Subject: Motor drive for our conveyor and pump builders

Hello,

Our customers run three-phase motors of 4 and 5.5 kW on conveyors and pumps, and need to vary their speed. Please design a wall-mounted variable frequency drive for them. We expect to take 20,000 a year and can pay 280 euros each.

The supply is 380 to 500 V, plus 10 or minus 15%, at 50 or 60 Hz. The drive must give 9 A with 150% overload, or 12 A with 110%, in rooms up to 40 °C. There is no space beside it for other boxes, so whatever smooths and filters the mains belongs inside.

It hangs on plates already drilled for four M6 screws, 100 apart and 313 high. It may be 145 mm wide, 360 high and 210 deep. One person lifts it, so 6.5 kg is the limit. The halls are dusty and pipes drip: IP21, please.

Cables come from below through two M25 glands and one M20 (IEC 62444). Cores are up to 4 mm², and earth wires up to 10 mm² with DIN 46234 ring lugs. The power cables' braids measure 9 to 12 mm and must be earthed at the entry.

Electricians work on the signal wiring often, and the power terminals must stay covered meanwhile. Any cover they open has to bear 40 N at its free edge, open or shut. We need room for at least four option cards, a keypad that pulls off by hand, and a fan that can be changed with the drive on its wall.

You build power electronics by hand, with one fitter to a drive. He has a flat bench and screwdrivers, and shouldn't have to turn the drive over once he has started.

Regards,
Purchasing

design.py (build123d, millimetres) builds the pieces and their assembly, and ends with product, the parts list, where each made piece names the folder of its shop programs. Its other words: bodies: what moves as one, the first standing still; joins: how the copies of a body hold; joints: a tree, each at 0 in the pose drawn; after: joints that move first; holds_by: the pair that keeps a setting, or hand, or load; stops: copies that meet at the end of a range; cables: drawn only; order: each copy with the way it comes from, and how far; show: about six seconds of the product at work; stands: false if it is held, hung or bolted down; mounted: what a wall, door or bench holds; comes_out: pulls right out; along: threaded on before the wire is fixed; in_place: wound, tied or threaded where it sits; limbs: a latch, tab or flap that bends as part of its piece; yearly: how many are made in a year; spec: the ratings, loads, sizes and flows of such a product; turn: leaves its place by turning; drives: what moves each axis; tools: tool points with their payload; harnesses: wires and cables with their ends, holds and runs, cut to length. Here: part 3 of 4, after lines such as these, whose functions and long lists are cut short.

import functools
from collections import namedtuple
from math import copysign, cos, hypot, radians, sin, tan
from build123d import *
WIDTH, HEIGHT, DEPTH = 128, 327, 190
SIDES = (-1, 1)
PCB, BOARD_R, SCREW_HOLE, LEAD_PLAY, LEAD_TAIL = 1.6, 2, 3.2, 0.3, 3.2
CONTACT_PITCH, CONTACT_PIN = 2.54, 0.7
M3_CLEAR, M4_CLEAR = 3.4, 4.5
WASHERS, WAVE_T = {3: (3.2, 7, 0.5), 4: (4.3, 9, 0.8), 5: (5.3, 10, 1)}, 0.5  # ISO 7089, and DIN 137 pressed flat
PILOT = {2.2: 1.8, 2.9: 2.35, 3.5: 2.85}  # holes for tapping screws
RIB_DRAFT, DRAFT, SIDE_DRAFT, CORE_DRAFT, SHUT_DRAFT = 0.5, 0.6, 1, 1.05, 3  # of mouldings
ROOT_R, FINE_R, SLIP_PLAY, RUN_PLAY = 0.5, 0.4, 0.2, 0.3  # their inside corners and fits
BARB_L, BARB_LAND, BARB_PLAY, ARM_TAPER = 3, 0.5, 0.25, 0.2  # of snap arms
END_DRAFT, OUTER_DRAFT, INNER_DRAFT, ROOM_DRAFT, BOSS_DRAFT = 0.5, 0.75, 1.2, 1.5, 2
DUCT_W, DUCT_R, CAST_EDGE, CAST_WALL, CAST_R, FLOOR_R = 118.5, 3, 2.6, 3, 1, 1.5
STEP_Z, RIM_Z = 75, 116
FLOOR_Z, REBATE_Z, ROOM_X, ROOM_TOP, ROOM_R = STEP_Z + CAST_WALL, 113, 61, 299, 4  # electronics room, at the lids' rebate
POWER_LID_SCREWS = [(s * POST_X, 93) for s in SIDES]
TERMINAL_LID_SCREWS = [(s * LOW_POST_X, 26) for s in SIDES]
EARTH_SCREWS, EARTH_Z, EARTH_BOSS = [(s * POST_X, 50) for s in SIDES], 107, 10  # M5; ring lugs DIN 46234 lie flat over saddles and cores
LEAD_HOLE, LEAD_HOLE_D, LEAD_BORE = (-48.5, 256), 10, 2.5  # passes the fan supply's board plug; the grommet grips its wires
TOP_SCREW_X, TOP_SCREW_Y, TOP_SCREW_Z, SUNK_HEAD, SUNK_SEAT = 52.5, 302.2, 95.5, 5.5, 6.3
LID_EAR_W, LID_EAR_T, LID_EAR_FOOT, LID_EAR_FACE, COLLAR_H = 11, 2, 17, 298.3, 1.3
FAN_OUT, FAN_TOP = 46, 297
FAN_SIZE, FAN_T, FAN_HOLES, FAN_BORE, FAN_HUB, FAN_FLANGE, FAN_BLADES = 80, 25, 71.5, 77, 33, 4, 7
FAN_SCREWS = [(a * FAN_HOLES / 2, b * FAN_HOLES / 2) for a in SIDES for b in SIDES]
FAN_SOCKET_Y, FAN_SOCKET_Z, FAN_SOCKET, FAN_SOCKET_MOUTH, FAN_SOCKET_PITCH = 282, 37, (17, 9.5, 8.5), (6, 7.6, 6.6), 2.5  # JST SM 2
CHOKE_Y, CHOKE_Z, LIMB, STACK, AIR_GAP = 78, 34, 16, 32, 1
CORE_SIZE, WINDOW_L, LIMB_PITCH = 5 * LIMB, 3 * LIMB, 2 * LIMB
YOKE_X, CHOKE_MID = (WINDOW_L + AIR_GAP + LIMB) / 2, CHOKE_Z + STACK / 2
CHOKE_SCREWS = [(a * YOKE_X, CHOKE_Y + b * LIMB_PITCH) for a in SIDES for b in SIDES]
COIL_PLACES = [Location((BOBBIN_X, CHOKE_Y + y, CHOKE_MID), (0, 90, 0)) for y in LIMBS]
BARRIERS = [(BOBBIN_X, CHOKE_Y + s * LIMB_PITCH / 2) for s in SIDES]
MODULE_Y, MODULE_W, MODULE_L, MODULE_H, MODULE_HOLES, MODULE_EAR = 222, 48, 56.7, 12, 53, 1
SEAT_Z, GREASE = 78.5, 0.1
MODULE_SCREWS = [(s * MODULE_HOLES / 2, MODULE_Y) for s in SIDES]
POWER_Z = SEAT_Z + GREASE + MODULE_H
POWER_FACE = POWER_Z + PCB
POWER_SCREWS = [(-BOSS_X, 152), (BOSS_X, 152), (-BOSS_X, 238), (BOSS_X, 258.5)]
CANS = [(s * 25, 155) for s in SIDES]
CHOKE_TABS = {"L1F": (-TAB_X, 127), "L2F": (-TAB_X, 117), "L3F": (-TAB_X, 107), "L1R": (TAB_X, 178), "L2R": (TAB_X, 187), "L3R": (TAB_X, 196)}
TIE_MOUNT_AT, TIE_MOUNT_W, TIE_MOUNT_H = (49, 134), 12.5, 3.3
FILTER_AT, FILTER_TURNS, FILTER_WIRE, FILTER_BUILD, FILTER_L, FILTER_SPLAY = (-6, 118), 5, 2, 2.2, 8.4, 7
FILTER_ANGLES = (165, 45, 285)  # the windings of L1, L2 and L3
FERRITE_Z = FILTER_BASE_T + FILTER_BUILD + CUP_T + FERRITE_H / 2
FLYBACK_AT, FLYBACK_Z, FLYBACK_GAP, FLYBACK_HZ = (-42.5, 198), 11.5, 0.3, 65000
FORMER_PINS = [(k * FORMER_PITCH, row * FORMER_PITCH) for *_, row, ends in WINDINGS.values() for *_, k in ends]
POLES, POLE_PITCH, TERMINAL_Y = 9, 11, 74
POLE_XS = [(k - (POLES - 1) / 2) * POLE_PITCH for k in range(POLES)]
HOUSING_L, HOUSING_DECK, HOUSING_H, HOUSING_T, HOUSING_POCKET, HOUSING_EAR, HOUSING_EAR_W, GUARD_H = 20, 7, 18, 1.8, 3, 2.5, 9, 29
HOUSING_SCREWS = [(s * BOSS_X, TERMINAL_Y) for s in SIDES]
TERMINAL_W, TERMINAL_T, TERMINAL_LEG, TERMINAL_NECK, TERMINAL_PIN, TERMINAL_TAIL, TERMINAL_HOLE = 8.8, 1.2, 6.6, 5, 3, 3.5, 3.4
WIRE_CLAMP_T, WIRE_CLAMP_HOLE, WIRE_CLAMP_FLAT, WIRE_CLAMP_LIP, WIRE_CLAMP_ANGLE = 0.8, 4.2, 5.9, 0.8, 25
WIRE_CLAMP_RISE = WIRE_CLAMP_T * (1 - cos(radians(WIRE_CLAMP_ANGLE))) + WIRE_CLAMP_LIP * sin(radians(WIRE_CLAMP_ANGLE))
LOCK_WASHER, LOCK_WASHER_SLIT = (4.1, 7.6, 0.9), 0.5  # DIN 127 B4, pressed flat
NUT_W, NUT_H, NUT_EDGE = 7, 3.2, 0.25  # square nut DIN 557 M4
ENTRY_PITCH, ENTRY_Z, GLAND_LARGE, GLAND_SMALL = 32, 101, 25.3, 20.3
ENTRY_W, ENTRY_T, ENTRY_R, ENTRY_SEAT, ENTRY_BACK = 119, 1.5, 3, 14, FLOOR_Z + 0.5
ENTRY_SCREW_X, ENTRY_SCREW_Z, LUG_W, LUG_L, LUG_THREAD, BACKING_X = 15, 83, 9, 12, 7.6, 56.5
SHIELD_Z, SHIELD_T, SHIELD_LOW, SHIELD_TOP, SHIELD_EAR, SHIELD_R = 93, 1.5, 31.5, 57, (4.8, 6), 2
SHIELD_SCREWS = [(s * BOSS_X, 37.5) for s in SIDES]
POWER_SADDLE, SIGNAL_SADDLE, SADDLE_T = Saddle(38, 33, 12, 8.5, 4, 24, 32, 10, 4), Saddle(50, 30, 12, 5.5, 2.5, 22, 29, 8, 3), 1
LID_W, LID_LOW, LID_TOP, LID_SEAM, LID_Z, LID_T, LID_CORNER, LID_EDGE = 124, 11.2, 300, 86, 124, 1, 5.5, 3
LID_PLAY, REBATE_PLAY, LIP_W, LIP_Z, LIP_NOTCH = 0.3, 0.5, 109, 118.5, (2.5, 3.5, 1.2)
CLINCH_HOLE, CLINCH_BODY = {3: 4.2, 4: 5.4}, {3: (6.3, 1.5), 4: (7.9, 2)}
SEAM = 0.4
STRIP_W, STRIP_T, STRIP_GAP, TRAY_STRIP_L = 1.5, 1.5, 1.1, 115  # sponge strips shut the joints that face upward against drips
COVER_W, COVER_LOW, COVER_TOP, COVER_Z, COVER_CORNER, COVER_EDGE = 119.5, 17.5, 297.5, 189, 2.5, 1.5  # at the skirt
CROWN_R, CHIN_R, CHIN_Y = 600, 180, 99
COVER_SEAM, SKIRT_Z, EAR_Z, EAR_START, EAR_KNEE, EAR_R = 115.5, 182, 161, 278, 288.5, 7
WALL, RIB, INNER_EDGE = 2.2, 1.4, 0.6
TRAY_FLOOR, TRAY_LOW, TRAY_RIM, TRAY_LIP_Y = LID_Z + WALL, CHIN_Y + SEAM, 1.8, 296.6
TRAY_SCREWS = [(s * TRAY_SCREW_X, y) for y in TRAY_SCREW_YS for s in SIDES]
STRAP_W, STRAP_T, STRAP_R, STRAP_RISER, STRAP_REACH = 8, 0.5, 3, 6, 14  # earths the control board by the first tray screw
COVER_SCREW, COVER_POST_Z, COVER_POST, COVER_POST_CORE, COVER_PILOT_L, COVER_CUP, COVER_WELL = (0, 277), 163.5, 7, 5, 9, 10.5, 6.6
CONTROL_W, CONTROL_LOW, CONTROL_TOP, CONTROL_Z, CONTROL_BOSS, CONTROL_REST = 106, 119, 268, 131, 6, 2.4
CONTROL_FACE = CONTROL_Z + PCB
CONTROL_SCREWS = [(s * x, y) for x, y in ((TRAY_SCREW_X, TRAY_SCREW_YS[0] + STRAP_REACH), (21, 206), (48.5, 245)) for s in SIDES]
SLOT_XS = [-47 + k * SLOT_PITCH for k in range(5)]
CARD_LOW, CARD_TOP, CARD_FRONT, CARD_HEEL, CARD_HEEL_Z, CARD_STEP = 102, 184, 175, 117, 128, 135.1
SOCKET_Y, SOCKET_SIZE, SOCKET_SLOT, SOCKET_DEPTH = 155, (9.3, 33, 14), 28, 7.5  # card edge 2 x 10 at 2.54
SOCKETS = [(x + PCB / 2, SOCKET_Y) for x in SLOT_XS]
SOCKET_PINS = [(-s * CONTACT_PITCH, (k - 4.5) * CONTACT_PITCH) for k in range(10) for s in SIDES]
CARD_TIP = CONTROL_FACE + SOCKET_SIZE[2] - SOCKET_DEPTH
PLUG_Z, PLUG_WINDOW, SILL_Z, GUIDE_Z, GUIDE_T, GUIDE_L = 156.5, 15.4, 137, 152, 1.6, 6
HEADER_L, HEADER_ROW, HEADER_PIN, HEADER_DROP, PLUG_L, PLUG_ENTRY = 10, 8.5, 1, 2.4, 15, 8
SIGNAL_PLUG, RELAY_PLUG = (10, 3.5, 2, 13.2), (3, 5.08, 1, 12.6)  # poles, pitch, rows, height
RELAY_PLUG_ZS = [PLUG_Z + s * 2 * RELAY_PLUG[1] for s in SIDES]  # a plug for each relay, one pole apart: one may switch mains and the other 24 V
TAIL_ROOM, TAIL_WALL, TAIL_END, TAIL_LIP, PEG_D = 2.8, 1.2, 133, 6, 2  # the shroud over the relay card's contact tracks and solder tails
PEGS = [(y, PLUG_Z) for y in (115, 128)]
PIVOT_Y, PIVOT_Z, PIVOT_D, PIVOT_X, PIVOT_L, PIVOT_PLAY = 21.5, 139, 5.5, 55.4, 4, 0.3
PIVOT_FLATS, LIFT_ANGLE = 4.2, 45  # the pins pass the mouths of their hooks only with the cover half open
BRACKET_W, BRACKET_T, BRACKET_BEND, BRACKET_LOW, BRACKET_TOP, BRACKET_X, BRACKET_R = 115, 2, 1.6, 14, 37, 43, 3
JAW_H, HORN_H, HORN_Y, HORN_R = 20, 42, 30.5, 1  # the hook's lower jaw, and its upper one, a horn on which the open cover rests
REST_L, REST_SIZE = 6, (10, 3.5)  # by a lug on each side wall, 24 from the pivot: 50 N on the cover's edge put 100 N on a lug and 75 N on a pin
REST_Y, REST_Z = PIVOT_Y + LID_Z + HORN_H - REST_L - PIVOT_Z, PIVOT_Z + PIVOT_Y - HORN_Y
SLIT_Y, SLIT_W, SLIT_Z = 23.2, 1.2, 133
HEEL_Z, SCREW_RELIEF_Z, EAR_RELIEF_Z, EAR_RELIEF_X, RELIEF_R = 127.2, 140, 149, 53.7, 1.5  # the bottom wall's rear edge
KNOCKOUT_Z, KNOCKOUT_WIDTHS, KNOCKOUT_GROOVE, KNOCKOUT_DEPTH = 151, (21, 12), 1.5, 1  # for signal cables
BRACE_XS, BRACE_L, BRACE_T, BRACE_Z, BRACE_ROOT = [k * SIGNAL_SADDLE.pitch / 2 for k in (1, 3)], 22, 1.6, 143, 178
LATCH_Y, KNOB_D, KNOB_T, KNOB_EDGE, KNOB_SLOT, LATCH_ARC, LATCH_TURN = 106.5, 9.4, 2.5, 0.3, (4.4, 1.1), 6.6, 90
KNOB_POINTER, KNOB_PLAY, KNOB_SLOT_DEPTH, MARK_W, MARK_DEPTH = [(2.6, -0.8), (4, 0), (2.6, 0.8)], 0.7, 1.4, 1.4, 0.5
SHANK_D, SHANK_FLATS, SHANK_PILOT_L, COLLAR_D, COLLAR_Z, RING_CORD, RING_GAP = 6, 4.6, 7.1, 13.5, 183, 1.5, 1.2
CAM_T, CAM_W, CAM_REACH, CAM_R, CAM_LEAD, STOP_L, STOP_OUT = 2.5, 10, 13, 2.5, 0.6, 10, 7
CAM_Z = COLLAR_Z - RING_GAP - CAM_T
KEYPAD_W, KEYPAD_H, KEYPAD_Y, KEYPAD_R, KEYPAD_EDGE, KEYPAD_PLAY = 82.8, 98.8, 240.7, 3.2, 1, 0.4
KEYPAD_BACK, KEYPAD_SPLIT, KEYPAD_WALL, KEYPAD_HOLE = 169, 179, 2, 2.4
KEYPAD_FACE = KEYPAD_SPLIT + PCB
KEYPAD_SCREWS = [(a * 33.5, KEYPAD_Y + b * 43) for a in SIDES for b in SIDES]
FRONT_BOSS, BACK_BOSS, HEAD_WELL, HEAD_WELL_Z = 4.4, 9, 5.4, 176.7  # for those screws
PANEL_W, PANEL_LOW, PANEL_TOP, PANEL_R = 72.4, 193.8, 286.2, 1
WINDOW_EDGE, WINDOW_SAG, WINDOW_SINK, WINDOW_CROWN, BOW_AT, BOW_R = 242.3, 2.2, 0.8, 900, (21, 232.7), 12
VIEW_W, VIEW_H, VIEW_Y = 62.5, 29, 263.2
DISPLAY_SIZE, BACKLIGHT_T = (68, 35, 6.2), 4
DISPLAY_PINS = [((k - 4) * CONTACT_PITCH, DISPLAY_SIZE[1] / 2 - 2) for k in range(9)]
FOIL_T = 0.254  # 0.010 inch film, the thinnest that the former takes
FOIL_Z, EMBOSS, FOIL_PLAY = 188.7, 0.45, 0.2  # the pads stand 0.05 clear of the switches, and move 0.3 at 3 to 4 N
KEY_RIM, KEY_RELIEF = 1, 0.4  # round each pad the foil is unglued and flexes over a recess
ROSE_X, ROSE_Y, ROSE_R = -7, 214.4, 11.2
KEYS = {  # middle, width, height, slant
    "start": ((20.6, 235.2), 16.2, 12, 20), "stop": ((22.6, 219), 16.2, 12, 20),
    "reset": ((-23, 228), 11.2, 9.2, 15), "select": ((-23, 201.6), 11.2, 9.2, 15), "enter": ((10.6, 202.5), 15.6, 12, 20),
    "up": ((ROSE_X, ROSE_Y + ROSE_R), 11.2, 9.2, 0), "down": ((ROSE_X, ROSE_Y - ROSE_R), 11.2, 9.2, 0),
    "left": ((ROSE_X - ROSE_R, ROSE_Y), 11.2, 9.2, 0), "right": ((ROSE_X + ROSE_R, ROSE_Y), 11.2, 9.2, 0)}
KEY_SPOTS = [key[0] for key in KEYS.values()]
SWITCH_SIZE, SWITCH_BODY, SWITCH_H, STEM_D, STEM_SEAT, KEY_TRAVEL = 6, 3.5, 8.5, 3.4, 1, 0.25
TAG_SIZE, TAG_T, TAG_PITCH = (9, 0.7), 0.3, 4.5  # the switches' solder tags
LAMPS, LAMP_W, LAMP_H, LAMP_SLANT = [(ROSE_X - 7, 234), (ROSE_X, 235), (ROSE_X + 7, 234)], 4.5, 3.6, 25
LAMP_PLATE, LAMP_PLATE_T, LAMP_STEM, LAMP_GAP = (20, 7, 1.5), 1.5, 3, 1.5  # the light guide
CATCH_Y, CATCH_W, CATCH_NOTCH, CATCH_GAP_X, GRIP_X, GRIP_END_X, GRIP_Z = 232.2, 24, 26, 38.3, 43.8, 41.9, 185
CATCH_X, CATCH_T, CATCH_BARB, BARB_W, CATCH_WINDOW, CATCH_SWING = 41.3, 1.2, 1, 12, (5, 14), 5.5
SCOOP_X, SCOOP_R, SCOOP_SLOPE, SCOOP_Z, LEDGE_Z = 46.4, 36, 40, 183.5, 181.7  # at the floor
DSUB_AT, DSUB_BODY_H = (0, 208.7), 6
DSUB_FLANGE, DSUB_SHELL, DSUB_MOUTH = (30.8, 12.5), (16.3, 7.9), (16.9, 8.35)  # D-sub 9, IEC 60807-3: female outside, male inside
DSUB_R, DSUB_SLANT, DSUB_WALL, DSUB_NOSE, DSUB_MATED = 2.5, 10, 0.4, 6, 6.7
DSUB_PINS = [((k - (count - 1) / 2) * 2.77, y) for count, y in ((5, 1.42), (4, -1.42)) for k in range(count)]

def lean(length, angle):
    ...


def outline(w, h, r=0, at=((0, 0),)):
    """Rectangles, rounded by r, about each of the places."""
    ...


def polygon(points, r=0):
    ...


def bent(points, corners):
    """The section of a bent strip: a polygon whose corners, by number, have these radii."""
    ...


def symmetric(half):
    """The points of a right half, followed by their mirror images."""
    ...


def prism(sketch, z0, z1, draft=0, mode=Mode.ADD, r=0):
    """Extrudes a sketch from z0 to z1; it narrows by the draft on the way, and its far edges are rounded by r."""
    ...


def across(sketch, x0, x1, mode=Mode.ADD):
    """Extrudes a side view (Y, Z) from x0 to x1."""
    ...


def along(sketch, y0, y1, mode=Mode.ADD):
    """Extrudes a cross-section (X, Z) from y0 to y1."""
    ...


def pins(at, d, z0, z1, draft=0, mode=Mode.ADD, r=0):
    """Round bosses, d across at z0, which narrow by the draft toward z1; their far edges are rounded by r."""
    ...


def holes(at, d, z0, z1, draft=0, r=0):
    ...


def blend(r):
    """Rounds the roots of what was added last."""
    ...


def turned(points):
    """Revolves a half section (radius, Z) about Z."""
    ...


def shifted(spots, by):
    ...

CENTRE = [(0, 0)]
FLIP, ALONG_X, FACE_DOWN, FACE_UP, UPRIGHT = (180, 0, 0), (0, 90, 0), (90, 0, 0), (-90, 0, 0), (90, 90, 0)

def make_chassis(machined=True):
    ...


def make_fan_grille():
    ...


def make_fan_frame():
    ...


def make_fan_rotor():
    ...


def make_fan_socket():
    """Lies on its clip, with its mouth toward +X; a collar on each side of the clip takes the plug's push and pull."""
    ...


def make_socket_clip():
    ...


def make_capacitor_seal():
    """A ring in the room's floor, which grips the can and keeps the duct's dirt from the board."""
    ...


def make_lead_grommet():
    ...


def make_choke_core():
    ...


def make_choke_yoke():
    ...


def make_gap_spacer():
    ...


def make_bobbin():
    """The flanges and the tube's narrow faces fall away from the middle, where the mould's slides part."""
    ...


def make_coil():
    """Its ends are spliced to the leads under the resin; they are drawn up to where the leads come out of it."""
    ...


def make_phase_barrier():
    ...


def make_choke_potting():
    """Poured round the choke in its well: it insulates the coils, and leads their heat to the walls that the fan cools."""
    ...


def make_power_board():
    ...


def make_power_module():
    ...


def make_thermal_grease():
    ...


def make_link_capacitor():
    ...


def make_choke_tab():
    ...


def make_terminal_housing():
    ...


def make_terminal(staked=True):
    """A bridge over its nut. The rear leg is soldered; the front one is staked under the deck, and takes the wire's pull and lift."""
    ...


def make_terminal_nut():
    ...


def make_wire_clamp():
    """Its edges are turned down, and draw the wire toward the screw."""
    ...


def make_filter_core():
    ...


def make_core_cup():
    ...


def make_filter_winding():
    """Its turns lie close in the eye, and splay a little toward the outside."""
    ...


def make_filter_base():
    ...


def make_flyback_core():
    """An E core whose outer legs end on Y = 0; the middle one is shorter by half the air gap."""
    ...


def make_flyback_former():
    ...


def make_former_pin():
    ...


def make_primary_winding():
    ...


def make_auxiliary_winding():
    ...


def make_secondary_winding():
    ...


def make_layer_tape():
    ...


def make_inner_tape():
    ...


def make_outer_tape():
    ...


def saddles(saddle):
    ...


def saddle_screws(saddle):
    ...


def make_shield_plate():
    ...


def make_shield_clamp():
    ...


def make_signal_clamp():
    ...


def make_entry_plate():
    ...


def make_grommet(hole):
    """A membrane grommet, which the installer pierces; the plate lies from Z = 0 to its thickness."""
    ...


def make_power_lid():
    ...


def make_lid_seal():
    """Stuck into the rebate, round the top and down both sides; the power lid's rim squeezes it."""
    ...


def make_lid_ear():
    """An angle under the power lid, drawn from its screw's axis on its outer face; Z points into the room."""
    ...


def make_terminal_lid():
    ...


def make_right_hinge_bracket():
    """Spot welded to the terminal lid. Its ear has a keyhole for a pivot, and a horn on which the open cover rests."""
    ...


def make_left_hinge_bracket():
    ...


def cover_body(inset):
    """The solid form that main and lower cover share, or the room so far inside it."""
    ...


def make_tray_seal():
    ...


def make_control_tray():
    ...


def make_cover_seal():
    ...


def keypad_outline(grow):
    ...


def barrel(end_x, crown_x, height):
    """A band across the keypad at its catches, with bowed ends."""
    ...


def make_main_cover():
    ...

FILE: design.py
def make_lower_cover():
    top, back, latch = COVER_SEAM - SEAM / 2, LID_Z + LID_PLAY, [(0, LATCH_Y)]
    low = COVER_LOW - lean(SKIRT_Z - LID_Z, DRAFT)
    side = [(low, back), (CHIN_Y - lean(SKIRT_Z - back, DRAFT), back), (CHIN_Y, SKIRT_Z), (top, SKIRT_Z), (top, DEPTH), (low, DEPTH)]
    # The bottom wall clears the lid and the hooks as it swings, and passes a driver to the lid's screws when open
    wall_x, foot_x = COVER_W / 2 - WALL + lean(SKIRT_Z - HEEL_Z, CORE_DRAFT), BRACKET_X - 2 * RUN_PLAY
    relief = symmetric([(wall_x, LID_Z), (wall_x - lean(EAR_RELIEF_Z - LID_Z, CORE_DRAFT), EAR_RELIEF_Z),
                        (EAR_RELIEF_X + lean(EAR_RELIEF_Z - SCREW_RELIEF_Z, CORE_DRAFT), EAR_RELIEF_Z), (EAR_RELIEF_X, SCREW_RELIEF_Z),
                        (foot_x + lean(SCREW_RELIEF_Z - HEEL_Z, CORE_DRAFT), SCREW_RELIEF_Z), (foot_x, HEEL_Z)])
    with BuildPart() as grooves:
        with BuildSketch(Plane.XZ):
            for width in KNOCKOUT_WIDTHS:
                with Locations(*[(x, LID_Z) for x, _ in saddles(SIGNAL_SADDLE)]):
                    SlotCenterToCenter(2 * (KNOCKOUT_Z - LID_Z), width, rotation=90)
                    SlotCenterToCenter(2 * (KNOCKOUT_Z - LID_Z), width - 2 * KNOCKOUT_GROOVE, rotation=90, mode=Mode.SUBTRACT)
        extrude(amount=-low - KNOCKOUT_DEPTH)
        fillet(grooves.edges().group_by(Axis.Y)[-1], ROOT_R)
    with BuildPart() as braces:  # back the bottom wall beside the knock-outs
        places = [(s * x, COVER_LOW + BRACE_L / 2) for s in SIDES for x in BRACE_XS]
        prism(outline(BRACE_T, BRACE_L, 0, places), BRACE_ROOT, BRACE_Z, RIB_DRAFT)
        slope = [(low, BRACE_Z), (PIVOT_Y, BRACE_Z), (COVER_LOW + BRACE_L, BRACE_ROOT), (low, BRACE_ROOT)]
        across(polygon(slope), -WIDTH / 2, WIDTH / 2, Mode.INTERSECT)
        add(cover_body(WALL / 2), mode=Mode.INTERSECT)
    with BuildSketch() as travel_mark:
        with BuildLine():
            arc = CenterArc(*latch, LATCH_ARC, -5, LATCH_TURN)
        SlotArc(arc, MARK_W)
    with BuildSketch() as pivot:  # and the lug beside it
        with Locations((PIVOT_Y, PIVOT_Z)):
            Circle(PIVOT_D / 2)
            Rectangle(PIVOT_FLATS, 2 * PIVOT_D, rotation=-LIFT_ANGLE, mode=Mode.INTERSECT)
        with Locations((REST_Y, REST_Z)):
            Rectangle(*REST_SIZE, align=(Align.MIN, Align.MAX))
        fillet(vertices(), FINE_R)
    with BuildPart() as cover:
        add(cover_body(0))
        add(cover_body(WALL), mode=Mode.SUBTRACT)
        across(bent(side, {0: PIVOT_Y - low}), -WIDTH / 2, WIDTH / 2, Mode.INTERSECT)
        add(braces.part)
        blend(FINE_R)
        along(bent(relief, dict.fromkeys((1, 2, 4, 7, 9, 10), RELIEF_R)), 0, SLIT_Y, Mode.SUBTRACT)
        add(grooves.part, mode=Mode.SUBTRACT)
        prism(outline(WIDTH, SLIT_W, 0, [(0, SLIT_Y)]), LID_Z, SLIT_Z, DRAFT, Mode.SUBTRACT, ROOT_R)
        for s in SIDES:
            across(pivot.sketch, s * PIVOT_X, s * (PIVOT_X + PIVOT_L))
            fillet(cover.edges(Select.NEW).filter_by_position(Axis.Y, HORN_Y, CHIN_Y), ROOT_R)
        # Latch collar, with a stop for each end of the cam's swing
        stop, root, seat = (CAM_W + STOP_L) / 2, COVER_Z - WALL / 2, COVER_Z - KNOB_T
        pins(latch, COLLAR_D, COLLAR_Z, root, -SIDE_DRAFT)
        blend(ROOT_R)
        stops = outline(STOP_L, RIB, ROOT_R, [(stop, LATCH_Y + STOP_OUT)]) + outline(RIB, STOP_L, ROOT_R, [(-STOP_OUT, LATCH_Y - stop)])
        prism(stops, CAM_Z + ROOT_R, root, -RIB_DRAFT)
        blend(FINE_R)
        holes(latch, KNOB_D + KNOB_PLAY, COVER_Z, seat, SIDE_DRAFT)
        holes(latch, SHANK_D + RUN_PLAY, seat, COLLAR_Z, DRAFT)
        holes(latch, SHANK_D + 2 * ROOT_R, seat, seat - ROOT_R, 45)
        prism(travel_mark.sketch, COVER_Z, COVER_Z - MARK_DEPTH, mode=Mode.SUBTRACT, r=FINE_R)
    return cover.part


def flatted(play):
    with BuildSketch() as sketch:
        Circle((SHANK_D + play) / 2)
        Rectangle(SHANK_FLATS + play, 2 * SHANK_D, mode=Mode.INTERSECT)
    return sketch.sketch


def make_latch_knob():
    face = COVER_Z - CAM_Z
    with BuildPart() as knob:
        pins(CENTRE, KNOB_D, face - KNOB_T, face, SIDE_DRAFT, r=KNOB_EDGE)
        pins(CENTRE, SHANK_D, CAM_T, face - KNOB_T / 2, -DRAFT)
        blend(ROOT_R)
        prism(flatted(0), SLIP_PLAY / 2, CAM_T)
        prism(outline(*KNOB_SLOT, FINE_R), face, face - KNOB_SLOT_DEPTH, SIDE_DRAFT, Mode.SUBTRACT, KNOB_EDGE)
        prism(polygon(KNOB_POINTER), face, face - KNOB_EDGE, SHUT_DRAFT, Mode.SUBTRACT)
        holes(CENTRE, PILOT[2.9], 0, SHANK_PILOT_L, DRAFT)
    return knob.part


def make_latch_cam():
    with BuildPart() as cam:
        with BuildSketch():
            Circle(CAM_W / 2)
            Rectangle(CAM_W, CAM_REACH, align=(Align.CENTER, Align.MIN))
            fillet(vertices().group_by(Axis.Y)[-1], CAM_R)
        extrude(amount=CAM_T)
        chamfer(cam.edges().group_by(Axis.Z)[-1], CAM_LEAD)  # leads it under the keeper
        prism(flatted(SLIP_PLAY / 2), 0, CAM_T, mode=Mode.SUBTRACT)
    return cam.part


def make_control_board():
    with BuildPart() as board:
        prism(outline(CONTROL_W, CONTROL_TOP - CONTROL_LOW, BOARD_R, [(0, (CONTROL_LOW + CONTROL_TOP) / 2)]), 0, PCB)
        holes(CONTROL_SCREWS, SCREW_HOLE, 0, PCB)
        holes([pin for socket in SOCKETS for pin in shifted(SOCKET_PINS, socket)] + shifted(DSUB_PINS, DSUB_AT), CONTACT_PIN + LEAD_PLAY, 0, PCB)
    return board.part


def make_earth_strap():
    """From the tray screw's axis on the tray's floor, up onto the control board."""
    t, riser, rise, reach = STRAP_T, STRAP_RISER, CONTROL_FACE - TRAY_FLOOR, STRAP_REACH
    under = [(-STRAP_W / 2, 0), (riser + t, 0), (riser + t, rise), (reach + STRAP_W / 2, rise)]
    over = [(-STRAP_W / 2, t), (riser, t), (riser, rise + t), (reach + STRAP_W / 2, rise + t)]
    with BuildPart() as strap:
        across(bent(under + over[::-1], {1: 2 * t, 2: t, 5: 2 * t, 6: t}), -STRAP_W / 2, STRAP_W / 2)
        fillet([edge for edge in strap.edges() if edge.length < 1.1 * t], STRAP_R)
        holes(CENTRE, M4_CLEAR, 0, t)
        holes([(0, reach)], SCREW_HOLE, rise, rise + t)
    return strap.part


def header_pins(poles, pitch, rows, _height):
    """The solder pins of a card's terminal, from the card's edge and the terminal's middle."""
    return [(HEADER_ROW - row * pitch, ((poles - 1) / 2 - k) * pitch) for row in range(rows) for k in range(poles)]


def make_card(plug, plug_zs):
    """An option card; its X runs up the wall, its Y out from it."""
    low, back, tab = CARD_LOW + SEAM, CARD_TIP + SOCKET_DEPTH + 1, (SOCKET_SLOT - SLIP_PLAY) / 2
    edge = [(low, CARD_HEEL_Z), (CARD_HEEL, CARD_HEEL_Z), (CARD_HEEL, SILL_Z), (CARD_STEP, SILL_Z), (CARD_STEP, back),
            (SOCKET_Y - tab, back), (SOCKET_Y - tab, CARD_TIP), (SOCKET_Y + tab, CARD_TIP), (SOCKET_Y + tab, back), (CARD_TOP, back),
            (CARD_TOP, CARD_FRONT), (low, CARD_FRONT)]
    with BuildPart() as card:
        prism(polygon(edge, 1), 0, PCB)
        holes([pin for z in plug_zs for pin in shifted(header_pins(*plug), (CARD_LOW, z))], HEADER_PIN + LEAD_PLAY, 0, PCB)
    return card.part


def make_signal_card():
    return make_card(SIGNAL_PLUG, [PLUG_Z])


def make_relay_card():
    with BuildPart() as card:
        add(make_card(RELAY_PLUG, RELAY_PLUG_ZS))
        holes(PEGS, PEG_D + SLIP_PLAY, 0, PCB)
    return card.part


def shroud_plan(inset, r):
    """The relay shroud's outline, or what lies so far inside it; it steps round the tray's card guide."""
    low, guide, end = CARD_LOW + SEAM + inset, TRAY_LOW + WALL / 2 + GUIDE_L + SEAM + inset, TAIL_END - inset
    back, step, front = SILL_Z + inset, GUIDE_Z + inset, CARD_FRONT + SEAM + TAIL_WALL - inset
    return polygon([(low, step), (guide, step), (guide, back), (end, back), (end, front), (low, front)], r)


def make_relay_shroud():
    """A shallow tray on the relay card's back. Its front wall laps the card's edge, and a rib parts the two relays' tails."""
    with BuildSketch() as room:
        add(shroud_plan(TAIL_WALL, 0))
        add(outline(2 * CARD_TOP, TAIL_WALL, 0, [(0, PLUG_Z)]), mode=Mode.SUBTRACT)
        fillet(vertices(), 2 * FINE_R)
    with BuildPart() as shroud:
        prism(shroud_plan(0, TAIL_WALL), TAIL_LIP, -TAIL_ROOM - TAIL_WALL, DRAFT, r=2 * ROOT_R)
        prism(room.sketch, TAIL_LIP, -TAIL_ROOM, DRAFT, Mode.SUBTRACT, FINE_R)
        prism(outline(2 * CARD_TOP, 2 * (CARD_FRONT + SEAM)), TAIL_LIP, 0, DRAFT, Mode.SUBTRACT)
        pins(PEGS, PEG_D, PCB, -TAIL_ROOM - TAIL_WALL / 2, -DRAFT)
    return shroud.part


def make_card_socket():
    width, length, height = SOCKET_SIZE
    with BuildPart() as socket:
        prism(outline(width, length), 0, height)
        prism(outline(PCB, SOCKET_SLOT), height, height - SOCKET_DEPTH, mode=Mode.SUBTRACT)
        prism(outline(PCB + 1.6, SOCKET_SLOT + 1.6), height, height - 1, 40, Mode.SUBTRACT)
        pins(SOCKET_PINS, CONTACT_PIN, 0, -LEAD_TAIL)
    return socket.part


def make_card_terminal(poles, pitch, rows, height):
    """A header with its pull-off plug; the card's edge is at X = 0, and wires enter from -X."""
    length = poles * pitch + 1
    with BuildPart() as terminal:
        prism(outline(HEADER_L, length + 2 * SEAM, 0, [(HEADER_L / 2, 0)]), 0, height - HEADER_DROP)
        pins(header_pins(poles, pitch, rows, height), HEADER_PIN, 0, -LEAD_TAIL)
        prism(outline(PLUG_L, length, ROOT_R, [(SLIP_PLAY - PLUG_L / 2, 0)]), 0, height)
        with BuildSketch(Plane.YZ.offset(-PLUG_L)):
            with Locations((0, height / 2)), GridLocations(pitch, height / 2, poles, rows):
                Circle(0.36 * pitch)
        extrude(amount=PLUG_ENTRY, mode=Mode.SUBTRACT)
    return terminal.part


def dsub_shell(size, grow=0):
    r, h = DSUB_R + grow, size[1] / 2 + grow
    corner = size[0] / 2 - DSUB_R + lean(r, 45 + DSUB_SLANT / 2)
    return polygon(symmetric([(corner - lean(2 * h, DSUB_SLANT), -h), (corner, h)]), r)


def make_panel_plug():
    flange = KEYPAD_SPLIT - DSUB_BODY_H - DSUB_MATED - CONTROL_FACE
    with BuildPart() as plug:
        prism(outline(DSUB_FLANGE[0] - 8, DSUB_FLANGE[1] - 2, 1), 0, flange)
        prism(outline(*DSUB_FLANGE, 1), flange - 1, flange)
        prism(dsub_shell(DSUB_MOUTH, DSUB_WALL), flange, flange + DSUB_NOSE)
        prism(dsub_shell(DSUB_MOUTH), flange, flange + DSUB_NOSE, mode=Mode.SUBTRACT)
        pins(DSUB_PINS, 1, flange, flange + DSUB_NOSE - 1)
        pins(DSUB_PINS, CONTACT_PIN, 0, -LEAD_TAIL)
    return plug.part


def make_keypad_socket():
    with BuildPart() as socket:
        prism(outline(DSUB_FLANGE[0] - 11, DSUB_FLANGE[1] - 2, 1), 0, -DSUB_BODY_H)
        prism(outline(*DSUB_FLANGE, 1), 1 - DSUB_BODY_H, -DSUB_BODY_H)
        prism(dsub_shell(DSUB_SHELL), -DSUB_BODY_H, -DSUB_BODY_H - DSUB_NOSE)
        holes(DSUB_PINS, 1.05, -DSUB_BODY_H, -DSUB_BODY_H - DSUB_NOSE)
        pins(DSUB_PINS, CONTACT_PIN, 0, LEAD_TAIL)
    return socket.part


# ---------------------------------------------------------------- keypad

def panel_outline(gap):
    return outline(PANEL_W - 2 * gap, PANEL_TOP - PANEL_LOW - 2 * gap, PANEL_R - gap, [(0, (PANEL_LOW + PANEL_TOP) / 2)])


def panel_field(upper, gap):
    """The window's field (upper) or the foil's, less a gap all round; their border bows round the start key."""
    half, shift = PANEL_W / 2 + 1, gap if upper else -gap
    with BuildSketch() as above:
        with BuildLine():
            ThreePointArc((-half, WINDOW_EDGE + shift), (0, WINDOW_EDGE - WINDOW_SAG + shift), (half, WINDOW_EDGE + shift))
            Polyline((half, WINDOW_EDGE + shift), (half, HEIGHT), (-half, HEIGHT), (-half, WINDOW_EDGE + shift))
        make_face()
        with Locations(BOW_AT):
            Circle(BOW_R + shift, mode=Mode.SUBTRACT)
    with BuildSketch() as field:
        add(panel_outline(gap))
        add(above.sketch, mode=Mode.INTERSECT if upper else Mode.SUBTRACT)
        fillet(field.vertices().filter_by_position(Axis.Y, BOW_AT[1], VIEW_Y), PANEL_R + FOIL_PLAY)
    return field.sketch


def lamp_ovals(grow):
    with BuildSketch() as sketch, Locations(*LAMPS):
        SlotOverall(LAMP_W + 2 * grow, LAMP_H + 2 * grow, rotation=LAMP_SLANT)
    return sketch.sketch


def catch_notches(grow):
    """Where the keypad's rim is set back for its catches."""
    depth = KEYPAD_W / 2 - CATCH_GAP_X
    return outline(4 * depth + 2 * grow, CATCH_NOTCH + 2 * grow, KEYPAD_EDGE, [(s * (KEYPAD_W / 2 + depth), CATCH_Y) for s in SIDES])

def make_keypad_front():
    ceiling = COVER_Z - KEYPAD_WALL
    with BuildSketch() as room:
        add(keypad_outline(-KEYPAD_WALL))
        add(catch_notches(RIB - SLIP_PLAY), mode=Mode.SUBTRACT)
        fillet([v for v in room.vertices() if abs(v.X) > CATCH_GAP_X and abs(v.Y - CATCH_Y) < CATCH_NOTCH], 2 * FINE_R)
    with BuildSketch() as reliefs:
        for spot, width, height, slant in KEYS.values():
            with Locations(spot):
                Ellipse(width / 2 + KEY_RIM, height / 2 + KEY_RIM, rotation=slant)
    with BuildPart() as shell:
        prism(keypad_outline(0), KEYPAD_SPLIT, COVER_Z, SIDE_DRAFT, r=KEYPAD_EDGE)
        prism(catch_notches(0), COVER_Z, KEYPAD_SPLIT, SIDE_DRAFT, Mode.SUBTRACT)
        prism(room.sketch, KEYPAD_SPLIT, ceiling, SIDE_DRAFT, Mode.SUBTRACT, ROOT_R)
        pins(KEYPAD_SCREWS, FRONT_BOSS, KEYPAD_FACE, ceiling + KEYPAD_WALL / 2, -DRAFT)
        blend(ROOT_R)
        holes(KEYPAD_SCREWS, PILOT[2.2], KEYPAD_FACE, ceiling, DRAFT)
        prism(panel_outline(0), COVER_Z, FOIL_Z, mode=Mode.SUBTRACT, r=FOIL_PLAY)
        prism(panel_field(True, 0), COVER_Z, COVER_Z - WINDOW_SINK, mode=Mode.SUBTRACT, r=FOIL_PLAY)
        prism(outline(VIEW_W, VIEW_H, ROOT_R, [(0, VIEW_Y)]), COVER_Z, ceiling, SIDE_DRAFT, Mode.SUBTRACT)
        prism(reliefs.sketch, COVER_Z, FOIL_Z - KEY_RELIEF, mode=Mode.SUBTRACT, r=FOIL_PLAY)
        holes(KEY_SPOTS, 2 * STEM_D, COVER_Z, ceiling, SIDE_DRAFT)
        prism(lamp_ovals(SLIP_PLAY / 2), COVER_Z, ceiling, mode=Mode.SUBTRACT)
    return shell.part


def make_keypad_back():
    floor, inner, catch = KEYPAD_BACK + KEYPAD_WALL, CATCH_X - CATCH_T, LEDGE_Z - BARB_PLAY
    arm = [(inner, floor), (CATCH_GAP_X, floor), (CATCH_GAP_X, KEYPAD_BACK), (CATCH_X, KEYPAD_BACK), (CATCH_X, GRIP_Z), (GRIP_X, GRIP_Z + KEYPAD_EDGE),
           (GRIP_X, COVER_Z - KEYPAD_EDGE), (CATCH_X, COVER_Z), (inner + ARM_TAPER, COVER_Z)]
    barb = [(CATCH_X, catch - BARB_L), (CATCH_X + CATCH_BARB, catch - BARB_LAND), (CATCH_X + CATCH_BARB, catch), (CATCH_X, catch)]
    with BuildPart() as catches:
        along(bent(arm, {0: ROOT_R, 4: ROOT_R}), CATCH_Y - CATCH_W / 2, CATCH_Y + CATCH_W / 2)
        along(polygon(barb), CATCH_Y - BARB_W / 2, CATCH_Y + BARB_W / 2)
        prism(barrel(GRIP_END_X, GRIP_X + SLIP_PLAY / 2, CATCH_W), KEYPAD_BACK, COVER_Z, DRAFT, Mode.INTERSECT)
        mirror(about=Plane.YZ)
    with BuildSketch() as room:  # the bosses join the end walls
        add(keypad_outline(-KEYPAD_WALL))
        with Locations(*KEYPAD_SCREWS):
            Circle(BACK_BOSS / 2, mode=Mode.SUBTRACT)
        fillet(room.edges().filter_by(GeomType.CIRCLE).group_by(SortBy.RADIUS)[-1].vertices(), 2 * FINE_R)
    with BuildPart() as shell:
        prism(keypad_outline(0), KEYPAD_SPLIT, KEYPAD_BACK, SIDE_DRAFT)
        prism(room.sketch, KEYPAD_SPLIT, floor, SIDE_DRAFT, Mode.SUBTRACT, ROOT_R)
        prism(catch_notches(0), KEYPAD_SPLIT, floor, SIDE_DRAFT, Mode.SUBTRACT)
        add(catches.part)
        holes(KEYPAD_SCREWS, HEAD_WELL, KEYPAD_BACK, HEAD_WELL_Z, SIDE_DRAFT, FINE_R)
        holes(KEYPAD_SCREWS, KEYPAD_HOLE, KEYPAD_BACK, KEYPAD_SPLIT)
        prism(Pos(*DSUB_AT) * dsub_shell(DSUB_MOUTH, DSUB_WALL + ROOT_R), KEYPAD_BACK, floor, mode=Mode.SUBTRACT)
    return shell.part


def make_window():
    with BuildSketch() as crown:
        with Locations((0, DEPTH - WINDOW_CROWN)):
            Circle(WINDOW_CROWN)
    with BuildPart() as window:
        prism(panel_field(True, FOIL_PLAY), COVER_Z - WINDOW_SINK, DEPTH + 1)
        along(crown.sketch, PANEL_LOW, HEIGHT, Mode.INTERSECT)
    return window.part


def key_pads(outside):
    """The keys' embossed pads on the foil's face, or the hollows under them."""
    base, inset = (FOIL_T, 0) if outside else (0, FOIL_T / 3)
    with BuildPart() as pads:
        for spot, width, height, slant in KEYS.values():
            for rise, shrink in ((0, inset), (EMBOSS, inset + 1.5 * EMBOSS)):
                with BuildSketch(Plane.XY.offset(base + rise)), Locations(spot):
                    Ellipse(width / 2 - shrink, height / 2 - shrink, rotation=slant)
            loft(ruled=True)
    return pads.part


def make_key_foil():
    with BuildPart() as foil:
        prism(panel_field(False, FOIL_PLAY), 0, FOIL_T)
        add(key_pads(True))
        add(key_pads(False), mode=Mode.SUBTRACT)
        prism(lamp_ovals(0), 0, FOIL_T, mode=Mode.SUBTRACT)
    return foil.part


def make_light_guide():
    ceiling = COVER_Z - KEYPAD_WALL
    with BuildPart() as guide:
        prism(outline(*LAMP_PLATE, [(ROSE_X, (LAMPS[0][1] + LAMPS[1][1]) / 2)]), ceiling, ceiling - LAMP_PLATE_T, SIDE_DRAFT)
        pins(LAMPS, LAMP_STEM, ceiling - LAMP_PLATE_T / 2, KEYPAD_FACE + LAMP_GAP, BOSS_DRAFT)
        blend(ROOT_R)
        prism(lamp_ovals(0), ceiling, COVER_Z, SIDE_DRAFT)
    return guide.part


def make_keypad_board():
    with BuildPart() as board:
        prism(keypad_outline(-KEYPAD_WALL - RUN_PLAY), 0, PCB)
        prism(catch_notches(RIB + RUN_PLAY), 0, PCB, mode=Mode.SUBTRACT)
        holes(KEYPAD_SCREWS, KEYPAD_HOLE, 0, PCB)
        holes(shifted(DSUB_PINS, DSUB_AT) + shifted(DISPLAY_PINS, (0, VIEW_Y)), CONTACT_PIN + LEAD_PLAY, 0, PCB)
    return board.part


def make_display():
    width, height, thick = DISPLAY_SIZE
    with BuildPart() as display:
        prism(outline(width, height, ROOT_R), 0, BACKLIGHT_T)  # backlight
        prism(outline(width - 1, height - 2), BACKLIGHT_T, thick)  # glass cell
        pins(DISPLAY_PINS, CONTACT_PIN, 0, -LEAD_TAIL)
    return display.part


def make_key_switch():
    with BuildPart() as switch:
        prism(outline(SWITCH_SIZE, SWITCH_SIZE, FINE_R), 0, SWITCH_BODY)
        prism(outline(*TAG_SIZE, 0, [(0, s * TAG_PITCH / 2) for s in SIDES]), 0, TAG_T)
        holes(CENTRE, STEM_D + SLIP_PLAY / 2, SWITCH_BODY, STEM_SEAT)
    return switch.part


def make_key_stem():
    with BuildPart() as stem:
        pins(CENTRE, STEM_D, STEM_SEAT + KEY_TRAVEL, SWITCH_H)
    return stem.part


# ---------------------------------------------------------------- standard parts

HEADS = {2.2: (4.2, 1.8), 2.9: (5.5, 2.4), 3: (5.6, 2.4), 3.5: (6.6, 2.9), 4: (8, 3.1), 5: (9.5, 3.7)}


def cross_recess(d, face, floor):
    wing = polygon(symmetric([(d / 8, floor), (d / 2, face)]))
    for cut in (along, across):
        cut(wing, -d / 10, d / 10, Mode.SUBTRACT)


def make_screw(d, length):
    """A pan head screw with a cross recess."""
    head, high = HEADS[d]
    with BuildPart() as screw:
        pins(CENTRE, head, 0, high)
        fillet(screw.edges().sort_by(Axis.Z)[-1], high / 2)
        pins(CENTRE, d, 0, -length)
        cross_recess(d, high, 0.35 * high)
    return screw.part


def make_sunk_screw(d, length):
    """A countersunk screw with a cross recess, from the face of its head."""
    with BuildPart() as screw:
        turned([(0, 0), (SUNK_HEAD / 2, 0), *((v / 2, (v - SUNK_SEAT) / 2) for v in (SUNK_HEAD, d)), (d / 2, -length), (0, -length)])
        cross_recess(d, 0, -d / 2)
    return screw.part


def make_washer(bore, outside, thick):
    with BuildPart() as washer:
        pins(CENTRE, outside, 0, thick)
        holes(CENTRE, bore, 0, thick)
    return washer.part


def make_lock_washer():
    with BuildPart() as washer:
        add(make_washer(*LOCK_WASHER))
        prism(outline(LOCK_WASHER_SLIT, LOCK_WASHER[1], 0, [(0, LOCK_WASHER[1] / 2)]), 0, LOCK_WASHER[2], mode=Mode.SUBTRACT)
    return washer.part


def make_o_ring(bore, cord):
    with BuildPart() as ring:
        Torus((bore + cord) / 2, cord / 2)
    return ring.part


def make_tie_mount():
    with BuildPart() as mount:
        prism(outline(TIE_MOUNT_W, TIE_MOUNT_W, 1), 0, 0.8)
        prism(outline(3.5, 8, 0.5), 0, TIE_MOUNT_H)
        across(outline(4, 1.5, 0, [(0, 1.55)]), -TIE_MOUNT_W / 2, TIE_MOUNT_W / 2, Mode.SUBTRACT)
    return mount.part


def make_clinch_nut(thread):
    shank, (body, high) = CLINCH_HOLE[thread], CLINCH_BODY[thread]
    with BuildPart() as nut:
        turned([(d / 2, z) for d, z in ((thread, -0.9), (shank, -0.9), (shank, 0), (body, 0), (body, high), (thread, high))])
    return nut.part


# ---------------------------------------------------------------- assembly

def on_wall(spot=(0, 0), z=0, turn=(0, 0, 0)):
    """A place on the bench, as it lies when the drive hangs on its wall."""
    return Rot(90, 0, 0) * Location((*spot, z), turn)


def point(x, y, z):
    """The same for a point."""
    return [x, -z, y]


FAN_PLACE = Location((0, -FAN_OUT, FAN_TOP))
SOCKET_PLACE = on_wall((CAST_EDGE - DUCT_W / 2 + lean(FAN_SOCKET_Z, INNER_DRAFT), FAN_SOCKET_Y), FAN_SOCKET_Z, (0, 90 + INNER_DRAFT, 0))
FLYBACK_PLACE = on_wall(FLYBACK_AT, POWER_FACE)
CLAMP_Z = POWER_FACE + HOUSING_DECK + TERMINAL_T + WIRE_CLAMP_RISE

if __name__ == "__main__":
    m3x8, m3x10, m3x12, m4x8, m4x40, m5x12 = (make_screw(*size) for size in ((3, 8), (3, 10), (3, 12), (4, 8), (4, 40), (5, 12)))
    fan_screw, board_screw, keypad_screw, sunk_screw = make_screw(3.5, 32), make_screw(2.9, 8), make_screw(2.2, 9.5), make_sunk_screw(3, 8)
    latch_washer, module_washer, earth_washer = (make_washer(*size) for size in WASHERS.values())
    board_spring, choke_spring, earth_spring = (make_washer(*size[:2], WAVE_T) for size in WASHERS.values())
    bobbin, coil, barrier, seal, can = make_bobbin(), make_coil(), make_phase_barrier(), make_capacitor_seal(), make_link_capacitor()
    terminal, wire_clamp, shield_clamp, signal_clamp = make_terminal(), make_wire_clamp(), make_shield_clamp(), make_signal_clamp()
    clamp_nut, clinch_nut = map(make_clinch_nut, CLINCH_HOLE)
    large_grommet, lid_ear, card_socket = make_grommet(GLAND_LARGE), make_lid_ear(), make_card_socket()
    key_switch, key_stem, terminal_nut, choke_tab = make_key_switch(), make_key_stem(), make_terminal_nut(), make_choke_tab()
    filter_winding, flyback_core, former_pin = make_filter_winding(), make_flyback_core(), make_former_pin()
    core_cup, lock_washer, relay_terminal = make_core_cup(), make_lock_washer(), make_card_terminal(*RELAY_PLUG)
    assembly = Compound(children=[
        on_wall() * make_chassis(),  # Chassis-1
        FAN_PLACE * make_fan_grille(),  # Fan grille-1
        FAN_PLACE * make_fan_frame(),  # Fan frame-1
        FAN_PLACE * make_fan_rotor(),  # Fan rotor-1
        *[FAN_PLACE * Location((*spot, -FAN_T), FLIP) * fan_screw for spot in FAN_SCREWS],  # Fan screw
        SOCKET_PLACE * Rot(0, 0, 90) * make_socket_clip(),  # Socket clip-1
        SOCKET_PLACE * make_fan_socket(),  # Fan socket-1
        on_wall(LEAD_HOLE, STEP_Z) * make_lead_grommet(),  # Lead grommet-1
        on_wall((0, CHOKE_Y), CHOKE_Z) * make_choke_core(),  # Choke core-1
        on_wall((YOKE_X, CHOKE_Y), CHOKE_Z) * make_choke_yoke(),  # Choke yoke-1
        on_wall(((WINDOW_L - AIR_GAP) / 2, CHOKE_Y), CHOKE_MID, ALONG_X) * make_gap_spacer(),  # Gap spacer-1
        *[on_wall() * place * bobbin for place in COIL_PLACES],  # Bobbin
        *[on_wall() * place * coil for place in COIL_PLACES],  # Choke coil
        *[on_wall(spot, CHOKE_MID, FACE_UP) * barrier for spot in BARRIERS],  # Phase barrier
        *[on_wall(spot, CHOKE_Z + STACK) * choke_spring for spot in CHOKE_SCREWS],  # Choke spring washer
        *[on_wall(spot, CHOKE_Z + STACK + WAVE_T) * m4x40 for spot in CHOKE_SCREWS],  # Choke screw
        on_wall() * make_choke_potting(),  # Choke potting-1
        on_wall(TIE_MOUNT_AT, FLOOR_Z) * make_tie_mount(),  # Tie mount-1
        *[on_wall(spot, STEP_Z) * seal for spot in CANS],  # Capacitor seal
        on_wall((0, MODULE_Y), SEAT_Z) * make_thermal_grease(),  # Thermal grease-1
        on_wall((0, MODULE_Y), SEAT_Z + GREASE) * make_power_module(),  # Power module-1
        *[on_wall(spot, SEAT_Z + GREASE + MODULE_EAR) * module_washer for spot in MODULE_SCREWS],  # Module washer
        *[on_wall(spot, SEAT_Z + GREASE + MODULE_EAR + WASHERS[4][2]) * m4x8 for spot in MODULE_SCREWS],  # Module screw
        on_wall(z=POWER_Z) * make_power_board(),  # Power board-1
        *[on_wall(spot, POWER_Z) * can for spot in CANS],  # Link capacitor
        *[on_wall(spot, POWER_FACE) * choke_tab for spot in CHOKE_TABS.values()],  # Choke tab
        on_wall(FILTER_AT, POWER_FACE) * make_filter_base(),  # Filter base-1
        on_wall(FILTER_AT, POWER_FACE + FERRITE_Z) * make_filter_core(),  # Filter core-1
        *[on_wall(FILTER_AT, POWER_FACE + FERRITE_Z, (turn, 0, 0)) * core_cup for turn in (180, 0)],  # Core cup
        *[on_wall(FILTER_AT, POWER_FACE + FERRITE_Z, (0, 0, angle)) * filter_winding for angle in FILTER_ANGLES],  # Filter winding
        FLYBACK_PLACE * make_flyback_former(),  # Flyback former-1
        *[FLYBACK_PLACE * Pos(*spot) * former_pin for spot in FORMER_PINS],  # Former pin
        FLYBACK_PLACE * make_primary_winding(),  # Primary winding-1
        FLYBACK_PLACE * make_layer_tape(),  # Layer tape-1
        FLYBACK_PLACE * make_inner_tape(),  # Inner tape-1
        FLYBACK_PLACE * make_auxiliary_winding(),  # Auxiliary winding-1
        FLYBACK_PLACE * make_outer_tape(),  # Outer tape-1
        FLYBACK_PLACE * make_secondary_winding(),  # Secondary winding-1
        *[FLYBACK_PLACE * Location((0, 0, FLYBACK_Z), (0, 0, turn)) * flyback_core for turn in (0, 180)],  # Flyback core
        *[on_wall(spot, POWER_FACE) * board_spring for spot in POWER_SCREWS],  # Board spring washer
        *[on_wall(spot, POWER_FACE + WAVE_T) * m3x8 for spot in POWER_SCREWS],  # Power board screw
        on_wall((0, TERMINAL_Y), POWER_FACE) * make_terminal_housing(),  # Terminal housing-1
        *[on_wall(spot, POWER_FACE + HOUSING_EAR) * m3x12 for spot in HOUSING_SCREWS],  # Housing screw
        *[on_wall((x, TERMINAL_Y), POWER_FACE + HOUSING_DECK - NUT_H) * terminal_nut for x in POLE_XS],  # Terminal nut
        *[on_wall((x, TERMINAL_Y), POWER_FACE + HOUSING_DECK) * terminal for x in POLE_XS],  # Terminal
        *[on_wall((x, TERMINAL_Y), CLAMP_Z) * wire_clamp for x in POLE_XS],  # Wire clamp
        *[on_wall((x, TERMINAL_Y), CLAMP_Z + WIRE_CLAMP_T) * lock_washer for x in POLE_XS],  # Terminal spring washer
        *[on_wall((x, TERMINAL_Y), CLAMP_Z + WIRE_CLAMP_T + LOCK_WASHER[2]) * m4x8 for x in POLE_XS],  # Terminal screw
        on_wall(z=SHIELD_Z) * make_shield_plate(),  # Shield plate-1
        *[on_wall(spot, SHIELD_Z, FLIP) * clinch_nut for spot in saddle_screws(POWER_SADDLE)],  # Shield clamp nut
        *[on_wall(spot, SHIELD_Z + SHIELD_T) * m4x8 for spot in SHIELD_SCREWS],  # Shield plate screw
        *[on_wall(spot, SHIELD_Z + SHIELD_T) * shield_clamp for spot in saddles(POWER_SADDLE)],  # Shield clamp
        *[on_wall(spot, SHIELD_Z + SHIELD_T + SADDLE_T) * m4x8 for spot in saddle_screws(POWER_SADDLE)],  # Shield clamp screw
        *[on_wall(spot, EARTH_Z) * earth_washer for spot in EARTH_SCREWS],  # Earth washer
        *[on_wall(spot, EARTH_Z + WASHERS[5][2]) * earth_spring for spot in EARTH_SCREWS],  # Earth spring washer
        *[on_wall(spot, EARTH_Z + WASHERS[5][2] + WAVE_T) * m5x12 for spot in EARTH_SCREWS],  # Earth screw
        on_wall((0, ENTRY_SEAT), 0, FACE_DOWN) * make_entry_plate(),  # Entry plate-1
        *[on_wall((s * ENTRY_PITCH, ENTRY_SEAT), ENTRY_Z, FACE_DOWN) * large_grommet for s in SIDES],  # Large grommet
        on_wall((0, ENTRY_SEAT), ENTRY_Z, FACE_DOWN) * make_grommet(GLAND_SMALL),  # Small grommet-1
        *[on_wall((s * ENTRY_SCREW_X, ENTRY_SEAT - ENTRY_T), ENTRY_SCREW_Z, FACE_DOWN) * m4x8 for s in SIDES],  # Entry plate screw
        on_wall() * make_lid_seal(),  # Lid seal-1
        on_wall() * make_power_lid(),  # Power lid-1
        *[on_wall((s * TOP_SCREW_X, LID_EAR_FACE), TOP_SCREW_Z, FACE_DOWN) * lid_ear for s in SIDES],  # Lid ear
        *[on_wall((s * TOP_SCREW_X, TOP_SCREW_Y), TOP_SCREW_Z, FACE_UP) * sunk_screw for s in SIDES],  # Upper wall screw
        *[on_wall(spot, LID_Z - LID_T, FLIP) * clinch_nut for spot in TRAY_SCREWS],  # Clinch nut
        *[on_wall(spot, LID_Z) * m4x8 for spot in POWER_LID_SCREWS],  # Power lid screw
        on_wall() * make_terminal_lid(),  # Terminal lid-1
        on_wall(z=LID_Z) * make_left_hinge_bracket(),  # Left hinge bracket-1
        on_wall(z=LID_Z) * make_right_hinge_bracket(),  # Right hinge bracket-1
        *[on_wall(spot, LID_Z + BRACKET_T) * m4x8 for spot in TERMINAL_LID_SCREWS],  # Terminal lid screw
        *[on_wall(spot, LID_Z - LID_T, FLIP) * clamp_nut for spot in saddle_screws(SIGNAL_SADDLE)],  # Signal clamp nut
        *[on_wall(spot, LID_Z) * signal_clamp for spot in saddles(SIGNAL_SADDLE)],  # Signal clamp
        *[on_wall(spot, LID_Z + SADDLE_T) * m3x10 for spot in saddle_screws(SIGNAL_SADDLE)],  # Signal clamp screw
        on_wall() * make_control_tray(),  # Control tray-1
        on_wall(z=LID_Z + STRIP_GAP) * make_tray_seal(),  # Tray seal-1
        on_wall(z=CONTROL_Z) * make_control_board(),  # Control board-1
        on_wall(TRAY_SCREWS[0], TRAY_FLOOR) * make_earth_strap(),  # Earth strap-1
        *[on_wall(spot, TRAY_FLOOR + (0 if k else STRAP_T)) * m4x8 for k, spot in enumerate(TRAY_SCREWS)],  # Tray screw
        *[on_wall(spot, CONTROL_FACE + (0 if k else STRAP_T)) * board_screw for k, spot in enumerate(CONTROL_SCREWS)],  # Control board screw
        *[on_wall(spot, CONTROL_FACE) * card_socket for spot in SOCKETS],  # Card socket
        on_wall(DSUB_AT, CONTROL_FACE) * make_panel_plug(),  # Panel plug-1
        on_wall((SLOT_XS[0], 0), 0, UPRIGHT) * make_signal_card(),  # Signal card-1
        on_wall((SLOT_XS[0] + PCB, CARD_LOW), PLUG_Z, UPRIGHT) * make_card_terminal(*SIGNAL_PLUG),  # Signal terminal-1
        on_wall((SLOT_XS[1], 0), 0, UPRIGHT) * make_relay_card(),  # Relay card-1
        *[on_wall((SLOT_XS[1] + PCB, CARD_LOW), z, UPRIGHT) * relay_terminal for z in RELAY_PLUG_ZS],  # Relay terminal
        on_wall((SLOT_XS[1], 0), 0, UPRIGHT) * make_relay_shroud(),  # Relay shroud-1
        on_wall((0, TRAY_LIP_Y - STRIP_W / 2), EAR_Z - STRIP_GAP) * make_cover_seal(),  # Cover seal-1
        on_wall() * make_main_cover(),  # Main cover-1
        on_wall(COVER_SCREW, COVER_POST_Z + KEYPAD_WALL) * make_screw(2.9, 9.5),  # Cover screw-1
        on_wall() * make_lower_cover(),  # Lower cover-1
        on_wall((0, LATCH_Y), CAM_Z) * make_latch_knob(),  # Latch knob-1
        on_wall((0, LATCH_Y), COLLAR_Z - RING_GAP / 2) * make_o_ring(SHANK_D, RING_CORD),  # Latch ring-1
        on_wall((0, LATCH_Y), CAM_Z) * make_latch_cam(),  # Latch cam-1
        on_wall((0, LATCH_Y), CAM_Z, FLIP) * latch_washer,  # Latch washer-1
        on_wall((0, LATCH_Y), CAM_Z - WASHERS[3][2], FLIP) * make_screw(2.9, 6.5),  # Latch screw-1
        on_wall() * make_keypad_back(),  # Keypad back-1
        on_wall() * make_keypad_front(),  # Keypad front-1
        on_wall() * make_window(),  # Window-1
        on_wall(z=FOIL_Z) * make_key_foil(),  # Key foil-1
        on_wall() * make_light_guide(),  # Light guide-1
        on_wall(z=KEYPAD_SPLIT) * make_keypad_board(),  # Keypad board-1
